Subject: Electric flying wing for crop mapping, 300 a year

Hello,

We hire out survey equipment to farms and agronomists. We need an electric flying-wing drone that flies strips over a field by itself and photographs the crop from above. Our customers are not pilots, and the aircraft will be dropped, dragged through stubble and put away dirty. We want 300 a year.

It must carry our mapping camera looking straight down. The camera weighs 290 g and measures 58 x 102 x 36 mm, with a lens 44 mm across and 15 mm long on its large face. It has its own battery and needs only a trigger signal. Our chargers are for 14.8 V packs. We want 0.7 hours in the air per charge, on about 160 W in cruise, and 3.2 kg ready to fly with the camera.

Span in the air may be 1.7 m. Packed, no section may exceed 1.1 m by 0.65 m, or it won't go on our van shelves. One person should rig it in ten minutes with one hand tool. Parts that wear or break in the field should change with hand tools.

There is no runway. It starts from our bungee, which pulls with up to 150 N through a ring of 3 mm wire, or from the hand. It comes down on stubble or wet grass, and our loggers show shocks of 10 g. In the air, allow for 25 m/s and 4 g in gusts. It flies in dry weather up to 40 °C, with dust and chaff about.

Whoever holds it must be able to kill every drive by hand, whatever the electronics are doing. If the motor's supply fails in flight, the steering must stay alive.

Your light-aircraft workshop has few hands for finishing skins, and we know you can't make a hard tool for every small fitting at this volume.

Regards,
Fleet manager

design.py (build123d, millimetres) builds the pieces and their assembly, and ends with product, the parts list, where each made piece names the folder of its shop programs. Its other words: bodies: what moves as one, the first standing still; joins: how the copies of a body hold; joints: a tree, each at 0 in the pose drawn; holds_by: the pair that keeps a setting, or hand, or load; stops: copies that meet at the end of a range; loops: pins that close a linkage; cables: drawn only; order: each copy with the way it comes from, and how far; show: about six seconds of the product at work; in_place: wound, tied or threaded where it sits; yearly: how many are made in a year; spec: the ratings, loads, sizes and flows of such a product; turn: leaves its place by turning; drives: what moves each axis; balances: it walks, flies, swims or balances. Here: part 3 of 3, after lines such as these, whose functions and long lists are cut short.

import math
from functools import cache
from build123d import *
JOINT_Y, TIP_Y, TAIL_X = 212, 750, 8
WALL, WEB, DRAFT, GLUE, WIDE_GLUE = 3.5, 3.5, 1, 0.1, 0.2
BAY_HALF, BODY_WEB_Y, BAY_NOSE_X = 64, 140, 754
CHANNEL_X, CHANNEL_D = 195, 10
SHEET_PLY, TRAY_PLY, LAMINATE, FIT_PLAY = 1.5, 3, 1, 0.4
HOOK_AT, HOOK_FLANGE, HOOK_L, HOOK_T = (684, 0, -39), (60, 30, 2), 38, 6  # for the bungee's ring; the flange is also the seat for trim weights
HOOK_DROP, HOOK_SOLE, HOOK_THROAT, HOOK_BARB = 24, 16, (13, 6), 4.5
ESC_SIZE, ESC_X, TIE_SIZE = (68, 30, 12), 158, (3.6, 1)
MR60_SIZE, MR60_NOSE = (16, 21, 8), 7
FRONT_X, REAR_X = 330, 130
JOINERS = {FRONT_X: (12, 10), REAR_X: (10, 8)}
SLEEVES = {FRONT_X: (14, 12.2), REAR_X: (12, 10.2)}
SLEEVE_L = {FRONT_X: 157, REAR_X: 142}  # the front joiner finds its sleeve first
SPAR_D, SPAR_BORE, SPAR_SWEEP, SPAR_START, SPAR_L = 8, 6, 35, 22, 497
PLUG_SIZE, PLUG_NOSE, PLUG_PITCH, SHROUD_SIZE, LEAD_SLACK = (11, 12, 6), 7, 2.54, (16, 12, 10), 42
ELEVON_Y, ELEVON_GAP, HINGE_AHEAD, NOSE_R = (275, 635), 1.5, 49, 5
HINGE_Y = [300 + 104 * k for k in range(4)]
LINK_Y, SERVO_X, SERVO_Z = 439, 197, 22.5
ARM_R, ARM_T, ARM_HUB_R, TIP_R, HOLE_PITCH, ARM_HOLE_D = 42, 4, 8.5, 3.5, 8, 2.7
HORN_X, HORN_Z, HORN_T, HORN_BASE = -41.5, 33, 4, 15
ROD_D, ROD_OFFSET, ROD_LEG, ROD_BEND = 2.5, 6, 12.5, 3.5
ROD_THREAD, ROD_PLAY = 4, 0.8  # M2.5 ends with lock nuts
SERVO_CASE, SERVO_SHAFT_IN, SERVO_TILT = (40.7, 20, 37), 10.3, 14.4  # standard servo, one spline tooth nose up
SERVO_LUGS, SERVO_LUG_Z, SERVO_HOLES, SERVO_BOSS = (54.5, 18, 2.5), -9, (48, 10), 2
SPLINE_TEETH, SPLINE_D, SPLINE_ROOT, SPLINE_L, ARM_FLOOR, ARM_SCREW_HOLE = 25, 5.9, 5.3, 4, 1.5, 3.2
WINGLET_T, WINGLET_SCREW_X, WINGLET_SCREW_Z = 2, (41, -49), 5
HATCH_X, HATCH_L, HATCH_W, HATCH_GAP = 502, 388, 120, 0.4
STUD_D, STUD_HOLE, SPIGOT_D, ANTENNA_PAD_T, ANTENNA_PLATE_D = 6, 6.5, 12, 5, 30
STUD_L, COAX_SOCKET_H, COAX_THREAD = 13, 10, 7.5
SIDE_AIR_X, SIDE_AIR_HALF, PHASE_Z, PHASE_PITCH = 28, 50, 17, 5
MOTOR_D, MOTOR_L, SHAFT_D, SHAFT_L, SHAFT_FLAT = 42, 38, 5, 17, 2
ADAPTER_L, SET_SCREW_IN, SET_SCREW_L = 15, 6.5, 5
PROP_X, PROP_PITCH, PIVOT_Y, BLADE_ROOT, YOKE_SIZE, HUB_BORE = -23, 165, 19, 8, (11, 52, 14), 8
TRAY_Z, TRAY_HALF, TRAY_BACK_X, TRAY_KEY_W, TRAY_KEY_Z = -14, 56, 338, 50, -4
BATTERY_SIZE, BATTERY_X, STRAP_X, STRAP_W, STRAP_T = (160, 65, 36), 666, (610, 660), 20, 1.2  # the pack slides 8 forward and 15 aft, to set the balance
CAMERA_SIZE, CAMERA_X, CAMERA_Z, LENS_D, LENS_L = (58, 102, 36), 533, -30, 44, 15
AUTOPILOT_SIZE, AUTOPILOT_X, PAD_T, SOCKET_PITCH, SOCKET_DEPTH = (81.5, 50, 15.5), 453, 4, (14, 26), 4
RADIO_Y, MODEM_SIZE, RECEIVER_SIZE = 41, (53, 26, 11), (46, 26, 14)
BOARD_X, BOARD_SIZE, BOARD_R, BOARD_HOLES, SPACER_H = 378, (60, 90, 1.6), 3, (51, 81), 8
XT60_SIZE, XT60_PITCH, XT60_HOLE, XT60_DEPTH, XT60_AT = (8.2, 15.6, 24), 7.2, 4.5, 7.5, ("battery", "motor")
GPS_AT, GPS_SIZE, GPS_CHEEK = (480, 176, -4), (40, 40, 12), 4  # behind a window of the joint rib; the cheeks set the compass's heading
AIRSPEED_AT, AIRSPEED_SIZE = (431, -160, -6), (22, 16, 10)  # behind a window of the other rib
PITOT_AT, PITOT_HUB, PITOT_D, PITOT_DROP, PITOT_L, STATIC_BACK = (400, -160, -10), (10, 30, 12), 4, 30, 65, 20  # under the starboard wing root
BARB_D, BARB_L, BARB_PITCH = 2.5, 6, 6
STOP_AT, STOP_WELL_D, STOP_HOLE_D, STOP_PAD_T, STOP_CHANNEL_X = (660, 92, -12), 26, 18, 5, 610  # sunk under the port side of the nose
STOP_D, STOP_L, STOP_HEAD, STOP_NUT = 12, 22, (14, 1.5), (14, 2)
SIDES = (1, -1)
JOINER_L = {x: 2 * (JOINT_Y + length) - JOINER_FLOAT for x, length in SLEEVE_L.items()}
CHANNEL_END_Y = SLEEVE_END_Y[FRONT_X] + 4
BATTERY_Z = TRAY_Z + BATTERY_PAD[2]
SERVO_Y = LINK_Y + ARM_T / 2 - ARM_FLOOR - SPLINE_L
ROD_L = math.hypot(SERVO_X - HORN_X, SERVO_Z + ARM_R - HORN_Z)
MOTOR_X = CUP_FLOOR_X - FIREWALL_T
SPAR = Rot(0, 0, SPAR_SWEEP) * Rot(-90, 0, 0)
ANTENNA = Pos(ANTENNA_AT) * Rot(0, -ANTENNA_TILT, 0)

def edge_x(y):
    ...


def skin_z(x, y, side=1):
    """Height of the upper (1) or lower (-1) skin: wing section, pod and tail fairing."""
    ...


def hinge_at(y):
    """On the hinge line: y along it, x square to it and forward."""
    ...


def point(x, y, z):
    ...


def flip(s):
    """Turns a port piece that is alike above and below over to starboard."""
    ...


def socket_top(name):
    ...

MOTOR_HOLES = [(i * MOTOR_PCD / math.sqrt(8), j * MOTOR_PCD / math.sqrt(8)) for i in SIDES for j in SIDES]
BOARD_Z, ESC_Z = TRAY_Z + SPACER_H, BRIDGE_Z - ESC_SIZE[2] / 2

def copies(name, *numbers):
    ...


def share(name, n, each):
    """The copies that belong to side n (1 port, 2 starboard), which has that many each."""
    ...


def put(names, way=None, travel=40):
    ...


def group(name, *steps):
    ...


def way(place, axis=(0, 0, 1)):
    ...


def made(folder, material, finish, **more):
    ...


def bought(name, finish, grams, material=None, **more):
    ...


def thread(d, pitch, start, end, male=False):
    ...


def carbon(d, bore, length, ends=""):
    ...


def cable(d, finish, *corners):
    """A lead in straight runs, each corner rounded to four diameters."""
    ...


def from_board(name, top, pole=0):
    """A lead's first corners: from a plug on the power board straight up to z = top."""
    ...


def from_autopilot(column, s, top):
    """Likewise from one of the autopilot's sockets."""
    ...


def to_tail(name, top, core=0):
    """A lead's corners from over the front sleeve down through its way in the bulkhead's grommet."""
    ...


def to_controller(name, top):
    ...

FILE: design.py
def harness():
    battery_end, plug_end, modem_end = BATTERY_X - BATTERY_SIZE[0] / 2, ESC_X - ESC_SIZE[0] / 2 - MR60_SIZE[0], AUTOPILOT_X - MODEM_SIZE[0] / 2
    (sensor_x, sensor_y, sensor_z), (stop_x, stop_y, stop_z), signal = AIRSPEED_AT, STOP_AT, "#55575a rubber"
    stud = [tuple((ANTENNA * Pos(0, 0, -depth)).position) for depth in (26, ANTENNA_PAD_T + SHEET_PLY + COAX_SOCKET_H)]
    leads = []
    for k, name, colour in ((1, "plus", "#b3231f rubber"), (-1, "minus", "black rubber")):
        pole, y = k * XT60_PITCH / 2, 4 * k - 20
        leads += [cable(4.5, colour, *from_board("battery", 44, pole), (CAMERA_X - 25, y, 44), (battery_end - 25, y, 14), (battery_end, y, 14)),
                  cable(4.5, colour, *from_board("motor", 40, pole), *to_controller(name, 40))]
    for y, colour in ((-PHASE_PITCH, "#b3231f rubber"), (0, "#d3c62a rubber"), (PHASE_PITCH, "black rubber")):
        leads += [cable(4.5, colour, (plug_end, y, ESC_Z), (plug_end - 16, y, ESC_Z), (MOTOR_X + 26, y, PHASE_Z), (MOTOR_X, y, PHASE_Z))]
    case_end = SERVO_Y - SERVO_BOSS - SERVO_CASE[2]
    root_loop = [(u, JOINT_Y + v, 0) for u, v in ((0, 24), (-LEAD_SLACK, 24), (-LEAD_SLACK, 50), (0, 50))]  # lets the plug go in before the panel is pushed home
    servo_loop = [(0, CHANNEL_END_Y, 0), (48, CHANNEL_END_Y, 0), (48, case_end - 8, 0), (0, case_end - 8, 16), (0, case_end, 16)]  # lets the servo come out
    for s, side, top in ((1, "left", 20), (-1, "right", 28)):
        for k, colour in ((-1, "#4a2c1a rubber"), (0, "#b3231f rubber"), (1, "#d9781e rubber")):
            core, (x, y, z), way_aft = CHANNEL_X - s * k * PLUG_PITCH, socket_top(f"{side} servo"), to_tail(f"{side} servo", top + 2 * k, -2 * k)[:2]
            bay = [(x + k * PLUG_PITCH, y, z), (x + k * PLUG_PITCH, y, top + 2 * k), *way_aft, (core, *way_aft[-1][1:])]
            leads += [cable(1.4, colour, *bay, (core, s * (JOINT_Y - SHROUD_SIZE[1]), 0)),
                      cable(1.4, colour, (core, s * (JOINT_Y + PLUG_SIZE[1]), 0), *[(core + u, s * v, w - 1.8 * s * k) for u, v, w in root_loop + servo_loop])]
    hoses = [cable(4, "#e8e8e8 rubber", (PITOT_AT[0], y, PITOT_AT[2] + BARB_L), (PITOT_AT[0], y, 30), (sensor_x + 3, y, 30), (sensor_x + 3, y, sensor_z + AIRSPEED_SIZE[2]))
             for y in (sensor_y + k * BARB_PITCH / 2 for k in SIDES)]
    beside = BAY_HALF - 6
    return leads + [
        cable(1.6, "#e8e8e8 rubber", *from_board("throttle", 16), *to_controller("throttle", 16)),
        cable(2.5, "#b3231f rubber", *from_board("supply", 20), *from_autopilot(0, 1, 20)[::-1]),
        cable(2.5, signal, *from_board("signals", 26), *from_autopilot(1, 1, 26)[::-1]),
        cable(2, signal, *from_board("camera", 34), (CAMERA_X - 18, 44, 34), (CAMERA_X - 18, 44, CAMERA_Z + CAMERA_SIZE[2])),
        cable(2, signal, *from_autopilot(2, 1, 18), (AUTOPILOT_X + 7, RADIO_Y, 18), (AUTOPILOT_X + 7, RADIO_Y, TRAY_Z + MODEM_SIZE[2])),
        cable(2, signal, *from_autopilot(1, -1, 18), (AUTOPILOT_X - 7, -RADIO_Y, 18), (AUTOPILOT_X - 7, -RADIO_Y, TRAY_Z + RECEIVER_SIZE[2])),
        cable(2, signal, *from_autopilot(3, 1, 20), (GPS_AT[0], 38, 20), (GPS_AT[0], 54, 0), (GPS_AT[0], GPS_AT[1] - GPS_SIZE[1] / 2, 0)),
        cable(2, signal, *from_autopilot(3, -1, 20), (GPS_AT[0], -38, 20), (GPS_AT[0], -54, 0), (GPS_AT[0], sensor_y, 0), (sensor_x + AIRSPEED_SIZE[0] / 2, sensor_y, 0)),
        cable(2, "#b07a48 rubber", (modem_end, 49, -9), (modem_end - 11, 49, -9), (modem_end - 11, 49, 14), (FRONT_X + 10, 52, 14), *to_tail("antenna", 12), (CHANNEL_X - 10, 0, stud[0][2]), *stud),
        cable(2.5, signal, *from_board("stop", 10), (socket_top("stop")[0], beside, 10), (CAMERA_X + 22, beside, 10), (STOP_CHANNEL_X - 20, beside, 0), (STOP_CHANNEL_X, beside, 0),
              (STOP_CHANNEL_X, stop_y, 0), (stop_x - 25, stop_y, 19), (stop_x, stop_y, 19), (stop_x, stop_y, stop_z - SHEET_PLY + STOP_L)),
        *hoses,
    ]


UP, BELOW, AHEAD, ASTERN = (0, 0, 1), (0, 0, -1), (1, 0, 0), (-1, 0, 0)
WHITE, YELLOW, RED, BLACK = "#e4e7f5 plastic", "#d3c62a plastic", "#b3231f plastic", "#1c1c1c plastic"
SERVO = "standard digital servo 40.7 x 20 x 37 with potentiometer and plug-in lead, 6 V, 0.64 N m, 0.16 s per 60 deg"
MOTOR = "brushless outrunner motor 4238, 750 rpm/V, 14.8 V, 700 W, sensorless, on two ball bearings"
HINGE = "nylon hinge 3 mm with a steel pin that draws out"
WINGS = ((1, 1, "left"), (2, -1, "right"))


def hinge_axis(s):
    return way(flip(s) * hinge_at(LINK_Y), (0, s, 0))


def wing_steps(n, s, side):
    out, back = (0, s, 0), (0, -s, 0)
    return [
        group(f"{side} elevon",
              put(f"Elevon {side}-1"), put(f"Horn-{n}", UP), put(f"Horn plate-{n}", BELOW), put(share("Horn screw", n, 2), BELOW),
              *[put(list(hinge), way(flip(s) * hinge_at(LINK_Y), AHEAD)) for hinge in zip(share("Hinge tongue", n, 4), share("Hinge fork", n, 4), share("Hinge pin", n, 4))]),
        group(f"{side} spar", put(f"Spar knuckle-{n}"), put(f"Spar-{n}", way(flip(s) * SPAR), 60)),  # the spar's seats place and clock the knuckle
        group(f"{side} root", put(f"Joint rib-{n}"), put(f"Wing lug-{n}", out), put([f"Front wing sleeve-{n}", f"Rear wing sleeve-{n}"], out)),
        group(f"{side} seat", put(f"Servo seat-{n}"), put(share("Seat insert", n, 2), BELOW)),
        group(f"{side} anchor", put(f"Tip anchor-{n}"), put(share("Tip insert", n, 2), out)),
        group(f"{side} servo",
              put(f"Servo frame {side}-1"), put([f"Servo case-{n}", f"Servo output-{n}"], out, 60), put(share("Servo screw", n, 4), out),
              put(f"Servo arm-{n}", out), put(f"Arm washer-{n}", out), put(f"Arm screw-{n}", out)),
        group(f"{side} wing",
              put(f"Wing bottom {side}-1"), put(f"@{side} seat", UP), put(f"@{side} spar", UP), put([f"Front sleeve stop-{n}", f"Rear sleeve stop-{n}"], UP),
              put(f"@{side} root", back, 190), put(f"@{side} anchor", UP), put(f"@{side} elevon", UP),
              put(f"Wing top {side}-1", UP, 90), put(f"@{side} servo", BELOW, 100), put(share("Frame screw", n, 2), BELOW),
              put(f"Pushrod-{n}", out), put(share("Rod nut", n, 2), back)),
        put(f"Wing plug-{n}", out), put(f"@{side} wing", out, 190), put(f"Wing screw-{n}", BELOW), put(f"Winglet-{n}", out), put(share("Winglet screw", n, 2), out),
    ]


def wing_joins(n, side):
    top, bottom, elevon, rib, body_rib = f"Wing top {side}-1", f"Wing bottom {side}-1", f"Elevon {side}-1", f"Joint rib-{n}", f"Joint rib-{n + 2}"
    sleeves = f"Front wing sleeve-{n}", f"Rear wing sleeve-{n}"
    glued = [(bottom, top), (rib, top), (rib, bottom), (f"Wing lug-{n}", rib), (f"Servo seat-{n}", bottom), (f"Tip anchor-{n}", top), (f"Tip anchor-{n}", bottom)]
    glued += [(a, b) for a in sleeves for b in (rib, top, bottom)] + [(f"Spar knuckle-{n}", sleeves[0])] + [(f"Spar-{n}", b) for b in (f"Spar knuckle-{n}", top, bottom)]
    glued += [(f"{end} sleeve stop-{n}", b) for end in ("Front", "Rear") for b in (top, bottom)]
    glued += [(a, b) for a in share("Hinge fork", n, 4) for b in (top, bottom)] + [(a, elevon) for a in share("Hinge tongue", n, 4)] + [(f"Horn-{n}", elevon)]
    glued += [(body_rib, b) for b in ("Body top-1", "Body bottom-1", "Front body sleeve-1", "Rear body sleeve-1", f"Lug socket-{n}", f"Wing receptacle-{n}")]
    melted = [(a, f"Tip anchor-{n}") for a in share("Tip insert", n, 2)] + [(a, f"Servo seat-{n}") for a in share("Seat insert", n, 2)]
    melted += [(f"Lug insert-{n}", f"Lug socket-{n}")]
    pins = list(zip(share("Hinge pin", n, 4), share("Hinge fork", n, 4)))
    return [[a, b, "glue"] for a, b in glued] + [[a, b, "press"] for a, b in melted + pins]  # knurled inserts, melted in, and the hinges' pins


product = {
    "name": "Flying wing agricultural UAV",
    "yearly": 300,
    "pieces": {
        "Body bottom": made("body_bottom", "foam", WHITE),
        "Body top": made("body_top", "foam", WHITE),
        "Hatch": made("hatch", "foam", YELLOW),
        "Hatch tongue": made("hatch_tongue", "plywood", "plywood"),
        "Wing top left": made("wing_top_left", "foam", WHITE),
        "Wing top right": made("wing_top_right", "foam", WHITE),
        "Wing bottom left": made("wing_bottom_left", "foam", WHITE),
        "Wing bottom right": made("wing_bottom_right", "foam", WHITE),
        "Elevon left": made("elevon_left", "foam", YELLOW),
        "Elevon right": made("elevon_right", "foam", YELLOW),
        "Joint rib": made("joint_rib", "plywood", "#d3c62a paint"),
        "Front sleeve stop": made("front_sleeve_stop", "plywood", "plywood"),
        "Rear sleeve stop": made("rear_sleeve_stop", "plywood", "plywood"),
        "Winglet": made("winglet", "phenolic laminate", "#26272a plastic"),
        "Tip anchor": made("tip_anchor", "PA12", "white plastic"),
        "Spar knuckle": made("spar_knuckle", "PA12", "white plastic"),
        "Wing lug": made("wing_lug", "PA12", "white plastic"),
        "Lug socket": made("lug_socket", "PA12", "white plastic"),
        "Servo seat": made("servo_seat", "PA12", "white plastic"),
        "Servo frame left": made("servo_frame_left", "PA12", "#4a4c4e plastic"),
        "Servo frame right": made("servo_frame_right", "PA12", "#4a4c4e plastic"),
        "Servo arm": made("servo_arm", "acetal (POM)", RED),
        "Pushrod": made("pushrod", "stainless spring steel 301", "stainless steel",
                        threads=[thread(ROD_D, 0.45, (x, ROD_OFFSET - ROD_LEG, 0), (x, ROD_OFFSET - ROD_LEG + ROD_THREAD, 0), True) for x in (0, ROD_L)]),
        "Horn": made("horn", "PA12", RED),
        "Horn plate": made("horn_plate", "phenolic laminate", BLACK),
        "Motor mount": made("motor_mount", "PA12", YELLOW),
        "Firewall": made("firewall", "aluminium 6061-T6", "aluminium"),
        "Antenna foot": made("antenna_foot", "acetal (POM)", BLACK),
        "Antenna plate": made("antenna_plate", "plywood", "plywood"),
        "Skid": made("skid", "phenolic laminate", BLACK),
        "Camera window": made("camera_window", "acrylic", "clear"),
        "Launch hook": made("launch_hook", "PA12", BLACK),
        "Tail scoop": made("tail_scoop", "PA12", "white plastic"),
        "Tail bridge": made("tail_bridge", "plywood", "plywood"),
        "Bulkhead grommet": made("bulkhead_grommet", "foam", "dark grey plastic"),
        "Switch plate": made("switch_plate", "plywood", "plywood"),
        "Pitot plate": made("pitot_plate", "plywood", "plywood"),
        "Battery tray": made("battery_tray", "plywood", "plywood"),
        "Equipment tray": made("equipment_tray", "plywood", "plywood"),
        "Camera cradle": made("camera_cradle", "PA12", BLACK),
        "Camera pad": made("camera_pad", "foam", "dark grey plastic"),
        "Autopilot pad": made("autopilot_pad", "foam", "dark grey plastic"),
        "Power board": made("power_board", "FR4", "green"),
        **{f"{end} body sleeve": carbon(*SLEEVES[x], 2 * JOINT_Y, ", mouths chamfered") for end, x in (("Front", FRONT_X), ("Rear", REAR_X))},
        **{f"{end} wing sleeve": carbon(*SLEEVES[x], SLEEVE_L[x], ", mouths chamfered") for end, x in (("Front", FRONT_X), ("Rear", REAR_X))},
        **{f"{end} joiner": carbon(*JOINERS[x], JOINER_L[x], ", ends tapered") for end, x in (("Front", FRONT_X), ("Rear", REAR_X))},
        "Spar": carbon(SPAR_D, SPAR_BORE, SPAR_L),
        "Servo case": bought(SERVO, BLACK, 56),
        "Servo output": bought(SERVO, "brass", 3, threads=[thread(3, 0.5, (0, 0, SPLINE_L), (0, 0, SPLINE_L - 8))]),
        "Hinge fork": bought(HINGE, "white plastic", 0.3, "PA6"),
        "Hinge tongue": bought(HINGE, "white plastic", 0.2, "PA6"),
        "Hinge pin": bought(HINGE, "stainless steel", 0.05),
        "Wing plug": bought("keyed three-pole plug for leads, 2.54 pitch, 5 A", BLACK, 1.5),
        "Wing receptacle": bought("shrouded three-pole panel receptacle, 2.54 pitch, 5 A", BLACK, 1.5),
        "Wing screw": bought("nylon pan head screw M5x12", "white plastic", 0.5, "PA6", threads=[thread(5, 0.8, (0, 0, 0), (0, 0, -12), True)]),
        "Motor stator": bought(MOTOR, "dark grey paint", 95, threads=[thread(3, 0.5, (y, z, 0), (y, z, 6)) for y, z in MOTOR_HOLES]),
        "Motor rotor": bought(MOTOR, "#2a2a2c paint", 60),
        "Propeller adapter": bought("propeller adapter, 5 mm bore, M8", "aluminium", 9, "aluminium 6061-T6",
                                    threads=[thread(8, 1.25, (0, 0, YOKE_SIZE[0] - 2), (0, 0, YOKE_SIZE[0] + 9), True), thread(3, 0.5, (7.5, 0, -SET_SCREW_IN), (SHAFT_D / 2, 0, -SET_SCREW_IN))]),
        "Spinner nut": bought("spinner nut M8", "black paint", 5, "aluminium 6061-T6", threads=[thread(8, 1.25, (0, 0, 0), (0, 0, 11))]),
        "Propeller yoke": bought("folding propeller yoke 38 mm, 8 mm roots", "black paint", 12, "aluminium 6061-T6"),
        "Propeller blade": bought("folding propeller blade 12 x 6.5 inch", BLACK, 8, "PA6-GF30"),
        "Antenna": bought("915 MHz whip antenna with M6 stud", BLACK, 9, threads=[thread(STUD_D, 0.75, (0, 0, 0), (0, 0, -STUD_L), True)]),
        "Antenna socket": bought("coaxial antenna socket M6 x 0.75", "brass", 4, threads=[thread(STUD_D, 0.75, (0, 0, 0), (0, 0, COAX_THREAD))]),
        "Battery": bought("lithium-polymer flight battery 4S 14.8 V 10 Ah, 100 A, with XT60 lead and balance socket", "#2a4f9c plastic", 800),
        **{name: bought(f"XT60 connector, {kind}, 30 A, 60 A for a minute", "#e8b81c plastic", 3.5) for name, kind in (
            ("Power socket", "male, for boards"), ("Power plug", "female, for leads"), ("Output socket", "female, for boards"), ("Output plug", "male, for leads"))},
        "Motor plug": bought("MR60 connector, three poles, male, for leads, 30 A, 60 A for a minute", "#e8b81c plastic", 5),
        "Stop switch": bought("latching push switch 12 mm, IP67, two changeover poles, with red lamp", "black paint", 8, threads=[thread(STOP_D, 0.75, (0, 0, 0), (0, 0, -10), True)]),
        "Switch nut": bought("thin nut M12 x 0.75", "stainless steel", 1, threads=[thread(STOP_D, 0.75, (0, 0, 0), (0, 0, STOP_NUT[1]))]),
        **{name: bought("hook-and-loop strap 20 x 250", "orange fabric", 4, "fabric") for name in ("Battery strap", "Camera strap")},
        "Battery pad": bought("self-adhesive non-slip pad 100 x 50 x 1", "black rubber", 6, "silicone"),
        "Hatch tab": bought("clear self-adhesive pull tab 12 x 50", "clear", 0.2, "PET", flexible=True),
        "Cable tie": bought("cable tie 3.6 x 150", BLACK, 0.5, "PA6", flexible=True),
        "Tee nut": bought("tee nut M3 x 3", "zinc steel", 0.6, threads=[thread(3, 0.5, (0, 0, 0.8), (0, 0, 0.3 - TRAY_PLY))]),
        "Pitot tube": bought("L-shaped pitot-static probe 4 mm, with two hose barbs and a hub for two M3 screws", "aluminium", 9),
        "Camera": bought("compact near-infrared mapping camera, 20 Mpx", BLACK, 290),
        "Board spacer": bought("hexagon spacer M3 x 8, female", "aluminium", 0.4, "aluminium 6061-T6", threads=[thread(3, 0.5, (0, 0, 0), (0, 0, SPACER_H))]),
        "Autopilot": bought("autopilot with gyros, accelerometers and barometer, 5 V 1.5 W", BLACK, 38),

        "Telemetry modem": bought("telemetry modem 915 MHz, 5 V 0.5 W", "dark grey plastic", 15),
        "Receiver": bought("radio control receiver 2.4 GHz, 5 V", "orange plastic", 12),
        "Speed controller": bought("brushless speed controller 60 A, 2 to 6 cells, with brake and MR60 socket", "#8c1c18 paint", 55),
        "GPS receiver": bought("GPS receiver with compass, 5 V", BLACK, 30),
        "Airspeed sensor": bought("differential pressure airspeed sensor, 5 V", "grey plastic", 4),
        **{name: {"bought": "INSERT M3x6"} for name in ("Tip insert", "Seat insert", "Mount insert", "Window insert")},
        # The M3 screws that go into inserts, tee nuts, spacers and the servos' outputs take a drop of thread lock too.
        # The window's two take none, since it crazes acrylic; they come with a dry nylon patch on the thread.
        **{name: {"bought": "ISO7380 M3x8"} for name in ("Frame screw", "Firewall screw", "Motor screw, thread lock", "Scoop screw")},
        **{name: {"bought": "ISO7380 M3x6"} for name in ("Arm screw", "Tray screw", "Board screw")},
        **{name: {"bought": "ISO7380 M3x8", "finish": "stainless steel"} for name in ("Winglet screw", "Window screw")},
        "Lug insert": {"bought": "INSERT M5x6"},
        "Servo screw": {"bought": "TAPPING 2.2x9.5"},
        "Horn screw": {"bought": "TAPPING 2.2x6.5"},
        "Rod nut": {"bought": "ISO10511 M2.5"},
        "Arm washer": {"bought": "ISO7089 M3"},
        "Set screw, thread lock": {"bought": "ISO4026 M3x5"},
        "Pivot screw": {"bought": "ISO7380 M3x20"},
        "Pitot screw": {"bought": "ISO7380 M3x20"},
        "Pivot nut": {"bought": "ISO10511 M3"},
        "Magnet": {"bought": "MAGNET 8x3"},
    },
    "bodies": {
        "frame": ["Body bottom-1"],
        **{f"{side} arm": [f"{name}-{n}" for name in ("Servo output", "Servo arm", "Arm washer", "Arm screw")] for n, s, side in WINGS},
        **{f"{side} rod": [f"Pushrod-{n}", *share("Rod nut", n, 2)] for n, s, side in WINGS},
        **{f"{side} elevon": [f"Elevon {side}-1", f"Horn-{n}", f"Horn plate-{n}", *share("Horn screw", n, 2), *share("Hinge tongue", n, 4)] for n, s, side in WINGS},
        "rotor": ["Motor rotor-1", "Propeller adapter-1", "Set screw, thread lock-1", "Propeller yoke-1", "Spinner nut-1", *copies("Pivot screw", 1, 2), *copies("Pivot nut", 1, 2)],
        **{f"blade {n}": [f"Propeller blade-{n}"] for n in (1, 2)},
    },
    "joins": [
        *[join for n, s, side in WINGS for join in wing_joins(n, side)],
        *[[a, b, "glue"] for a in ("Front body sleeve-1", "Rear body sleeve-1", "Motor mount-1") for b in ("Body bottom-1", "Body top-1")],
        *[[f"{a}-1", "Body bottom-1", "glue"] for a in ("Body top", "Skid", "Launch hook", "Pitot plate", "Switch plate", "Camera cradle", "Battery tray", "Equipment tray", "Tail bridge")],
        *[[f"{a}-1", "Equipment tray-1", "glue"] for a in ("Autopilot pad", "Telemetry modem", "Receiver")],  # double-sided tape, which peels off
        *[[f"{a}-1", "Body bottom-1", "glue"] for a in ("Airspeed sensor", "GPS receiver", "Bulkhead grommet")], ["Autopilot-1", "Autopilot pad-1", "glue"],  # the same tape
        ["Camera pad-1", "Camera cradle-1", "glue"], ["Battery pad-1", "Battery tray-1", "glue"],
        ["Hatch tongue-1", "Hatch-1", "glue"], ["Hatch tab-1", "Hatch-1", "glue"], ["Antenna plate-1", "Body top-1", "glue"],
        ["Antenna socket-1", "Antenna plate-1", "glue"],  # glued with the whip screwed home and pointing aft
        *[[a, "Equipment tray-1", "glue"] for a in copies("Tray screw", 1, 2, 3, 4)],  # they become studs, so that the spacers unscrew from above
        *[[f"Magnet-{n}", "Body top-1" if n < 3 else "Hatch-1", "glue"] for n in (1, 2, 3, 4)],
        *[[f"Magnet-{n}", f"Magnet-{n + 2}", "magnet"] for n in (1, 2)],
        *[[a, "Motor mount-1", "press"] for a in copies("Mount insert", 1, 2, 3, 4)],  # knurled inserts, melted in
        *[[a, "Camera cradle-1", "press"] for a in copies("Window insert", 1, 2)],  # the same
        *[[a, "Tail bridge-1", "press"] for a in copies("Tee nut", 1, 2)],
        *[[a, "Pitot plate-1", "press"] for a in copies("Tee nut", 3, 4)],
        *[[a, b, "tie"] for a in copies("Battery strap", 1, 2) for b in ("Battery-1", "Battery tray-1")],  # drawn tight through a buckle and shut by hook and loop
        ["Camera strap-1", "Camera cradle-1", "tie"], *[["Cable tie-1", b, "tie"] for b in ("Speed controller-1", "Tail bridge-1")],
        *[[f"{a} socket-1", "Power board-1", "solder"] for a in ("Power", "Output")],
        *[[f"{a} socket-1", f"{a} plug-1", "press"] for a in ("Power", "Output")],  # plugged by hand, and held by the sprung contacts
        ["Motor plug-1", "Speed controller-1", "press"], *[[f"Wing plug-{n}", f"Wing receptacle-{n}", "press"] for n in (1, 2)],  # the same
    ],
    "joints": [
        *[joint for n, s, side in WINGS for joint in (
            {"name": f"{side} servo", "type": "hinge", "on": "frame", "moves": f"{side} arm", "at": point(SERVO_X, s * SERVO_Y, SERVO_Z), "axis": [0, 1, 0], "range": [-30, 30]},
            # The rod's legs turn and rock in loose holes; there is no ball
            {"name": f"{side} rod", "type": "ball", "on": f"{side} arm", "moves": f"{side} rod", "at": point(SERVO_X, s * LINK_Y, SERVO_Z + ARM_R), "axis": [0, 1, 0], "range": {"tilt": [-3, 3], "lean": [-3, 3], "turn": [-35, 35]}},
            {"name": f"{side} elevon", "type": "hinge", "on": "frame", "moves": f"{side} elevon", "at": point(edge_x(HINGE_Y[1]) + HINGE_AHEAD, s * HINGE_Y[1], 0), "axis": hinge_axis(s), "range": [-44, 36]})],  # as far as the servo takes it
        {"name": "propeller", "type": "hinge", "on": "frame", "moves": "rotor", "at": point(MOTOR_X - MOTOR_L / 2, 0, 0), "axis": [-1, 0, 0]},
        *[{"name": f"fold {n}", "type": "hinge", "on": "rotor", "moves": f"blade {n}", "at": point(PROP_X, s * PIVOT_Y, 0), "axis": [0, 0, s], "range": [0, 90], "holds_by": "load"} for n, s, side in WINGS],
    ],
    "stops": [{"joint": f"fold {n}", "at": end, "between": [f"Propeller blade-{n}", "Propeller yoke-1"]} for n in (1, 2) for end in (0, 90)],
    # The rod's leg rocks in the horn's flared hole; there is no ball
    "loops": [{"between": [f"{side} rod", f"{side} elevon"], "type": "ball", "at": point(HORN_X, s * LINK_Y, HORN_Z), "axis": [0, 1, 0]} for n, s, side in WINGS],
    "drives": [
        *[{"joint": f"{side} servo", "by": [f"Servo case-{n}", f"Servo output-{n}"], "rated": 0.25, "peak": 0.64, "speed": 375} for n, s, side in WINGS],
        {"joint": "propeller", "by": ["Motor stator-1", "Motor rotor-1"], "rated": 0.45, "peak": 0.6, "speed": 57000},
    ],
    "balances": True,  # it flies
    # Rails. 14.8 V, 11 A in cruise and 37 A in the climb: from the battery, a bare flight pack that is balanced on its charger, through its XT60 plug (the isolator)
    #   and the power board's shunt. There it parts, so that no fault of the motor's branch takes the controls away.
    #   Motor branch: 60 A fuse F2 and the switching transistors Q1 and Q2, then 12 AWG to the 60 A speed controller.
    #   Controls' branch: 5 A fuse F1; 6 V, 4 A from converter U2, for the servos; 5 V, 2 A from converter U1, for the autopilot and, through that, radios and sensors.
    #   The camera has its own cell.
    # Stop switch (five cores to J9): out, it opens Q1 and Q2 and shuts U2 down, whatever the autopilot does. Its lamp hangs on the motor's branch, and so shows that live.
    #   Its second pole tells the autopilot, which starts the motor only once the launch has taken the propeller past the hand, or the ring has left the hook.
    # Motor (47 A peak): three 12 AWG phases on one keyed plug into the speed controller, which senses and brakes through them. Throttle: the board's J7.
    # Servos (1.5 A each at stall): their own drivers and potentiometers; three cores from J5 and J6 through the wing connectors.
    # Autopilot: supply, volts and amps from J3 (six poles); pulses, trigger and the stop switch's state through J4 (seven, so that the leads cannot be swapped).
    #   It turns home when the battery runs low.
    # Modem, receiver, GPS and airspeed sensor: the autopilot's sockets. Antenna: coaxial lead from the modem. Camera trigger: J8. The last two are the probe's hoses.
    "cables": harness(),
    "order": [
        put("Body bottom-1"), put("Skid-1", BELOW), put("Launch hook-1", UP, 70),
        group("pitot plate", put("Pitot plate-1"), put(copies("Tee nut", 3, 4), UP)), put("@pitot plate", UP),
        put("Pitot tube-1", BELOW), put(copies("Pitot screw", 1, 2), BELOW),
        group("switch", put("Switch plate-1"), put("Stop switch-1", BELOW), put("Switch nut-1", UP)), put("@switch", BELOW, 60),
        group("cradle", put("Camera cradle-1"), put(copies("Window insert", 1, 2), BELOW), put("Camera pad-1", UP)),
        put("@cradle", UP, 70), put("Camera window-1", BELOW), put(copies("Window screw", 1, 2), BELOW),
        group("battery tray", put("Battery tray-1"), put("Battery pad-1", UP)),
        group("equipment tray", put("Equipment tray-1"), put(copies("Board spacer", 1, 2, 3, 4), UP), put(copies("Tray screw", 1, 2, 3, 4), BELOW)),
        group("bridge", put("Tail bridge-1"), put(copies("Tee nut", 1, 2), UP), put("Speed controller-1", BELOW), {"put": ["Cable tie-1"], "in_place": "threaded"}),
        put("@battery tray", UP), put("@equipment tray", UP), put("@bridge", UP), put(["Bulkhead grommet-1", "Airspeed sensor-1", "GPS receiver-1"], UP),
        *[group(f"{side} body rib", put(f"Lug socket-{n}"), put(f"Lug insert-{n}", UP), put(f"Joint rib-{n + 2}", (0, s, 0)), put(f"Wing receptacle-{n}", (0, -s, 0))) for n, s, side in WINGS],
        group("centre frame", put(["Front body sleeve-1", "Rear body sleeve-1"]), *[put(f"@{side} body rib", (0, s, 0)) for n, s, side in WINGS]),
        put("@centre frame", UP, 90),
        group("mount", put("Motor mount-1"), put(copies("Mount insert", 1, 2, 3, 4), ASTERN, 60)), put("@mount", UP, 90),
        group("top", put("Body top-1"), put(copies("Magnet", 1, 2), UP), put("Antenna plate-1", BELOW), put("Antenna foot-1", way(ANTENNA)), put("Antenna-1", way(ANTENNA)), put("Antenna socket-1", way(ANTENNA, BELOW))),
        put("@top", UP, 130),
        group("board", put("Power board-1"), put(["Power socket-1", "Output socket-1"], UP)), put("@board", UP, 130), put(copies("Board screw", 1, 2, 3, 4), UP, 130),
        put("Autopilot pad-1", UP, 130), put("Autopilot-1", UP, 130), put(["Telemetry modem-1", "Receiver-1"], UP, 130),
        put("Camera-1", UP, 170), {"put": ["Camera strap-1"], "in_place": "threaded"},
        group("motor", put(["Motor stator-1", "Motor rotor-1"]), put("Firewall-1", AHEAD), put(copies("Motor screw, thread lock", 1, 2, 3, 4), AHEAD)),
        put("@motor", ASTERN, 70), put(copies("Firewall screw", 1, 2, 3, 4), ASTERN, 70),
        {"put": ["Motor plug-1"], "path": [[-MR60_NOSE - 2, 0, 0], [0, 0, -70]]}, put("Tail scoop-1", BELOW, 60), put(copies("Scoop screw", 1, 2), BELOW, 60),
        put(["Front joiner-1", "Rear joiner-1"], (0, 1, 0), 600),
        *[step for wing in WINGS for step in wing_steps(*wing)],
        group("propeller", put("Propeller yoke-1"), *[step for n, s, side in WINGS for step in (put(f"Propeller blade-{n}", (0, s, 0)), put(f"Pivot screw-{n}", (0, 0, s)), put(f"Pivot nut-{n}", (0, 0, -s)))]),
        put("Propeller adapter-1", ASTERN), put("Set screw, thread lock-1", UP), put("@propeller", ASTERN), put("Spinner nut-1", ASTERN),
        {"put": ["Battery-1"], "turn": {"at": point(BATTERY_X + BATTERY_SIZE[0] / 2, 0, BATTERY_Z + BATTERY_SIZE[2]), "axis": [0, 1, 0], "angle": 20}, "path": [[-66, 0, 24], [0, 0, 120]]},
        {"put": copies("Battery strap", 1, 2), "in_place": "threaded"},
        put(["Output plug-1", "Power plug-1"], UP, 130),
        group("hatch", put("Hatch-1"), put(["Hatch tongue-1", "Hatch tab-1"], BELOW), put(copies("Magnet", 3, 4), BELOW)),
        {"put": ["@hatch"], "turn": {"at": point(HATCH_X + HATCH_L / 2, 0, skin_z(HATCH_X + HATCH_L / 2, 0) - WALL), "axis": [0, 1, 0], "angle": 30}, "path": [[-12, 0, 7], [0, 0, 60]]},
    ],
    "show": [
        {"move": {"left servo": 20, "right servo": 20}, "seconds": 0.7},
        {"move": {"left servo": -20, "right servo": -20}, "seconds": 0.9},
        {"move": {"left servo": 18, "right servo": -18, "propeller": 720}, "seconds": 1.2, "steady": True},
        {"move": {"left servo": -18, "right servo": 18, "propeller": 1800}, "seconds": 1.2, "steady": True},
        {"move": {"left servo": 0, "right servo": 0, "propeller": 2520}, "seconds": 1},
        {"move": {"fold 1": 88, "fold 2": 88, "left servo": 10, "right servo": 10}, "seconds": 1},
    ],
    "spec": {"grams": 3200, "volts": 14.8, "watts": 160, "run_hours": 0.7, "size": [None, 2 * (TIP_Y + WINGLET_T), None], "use": "aircraft, outdoor",
             "loads": [*[{"joint": f"{side} elevon", "newton_metres": 0.1} for n, s, side in WINGS],  # 25 degrees of deflection at 25 m/s
                       {"on": "Launch hook-1", "newtons": 150, "way": [1, 0, 0], "at": point(HOOK_AT[0] + HOOK_THROAT[0], 0, HOOK_AT[2] - HOOK_DROP + HOOK_BARB + HOOK_THROAT[1] / 2)}]},  # the bungee
}
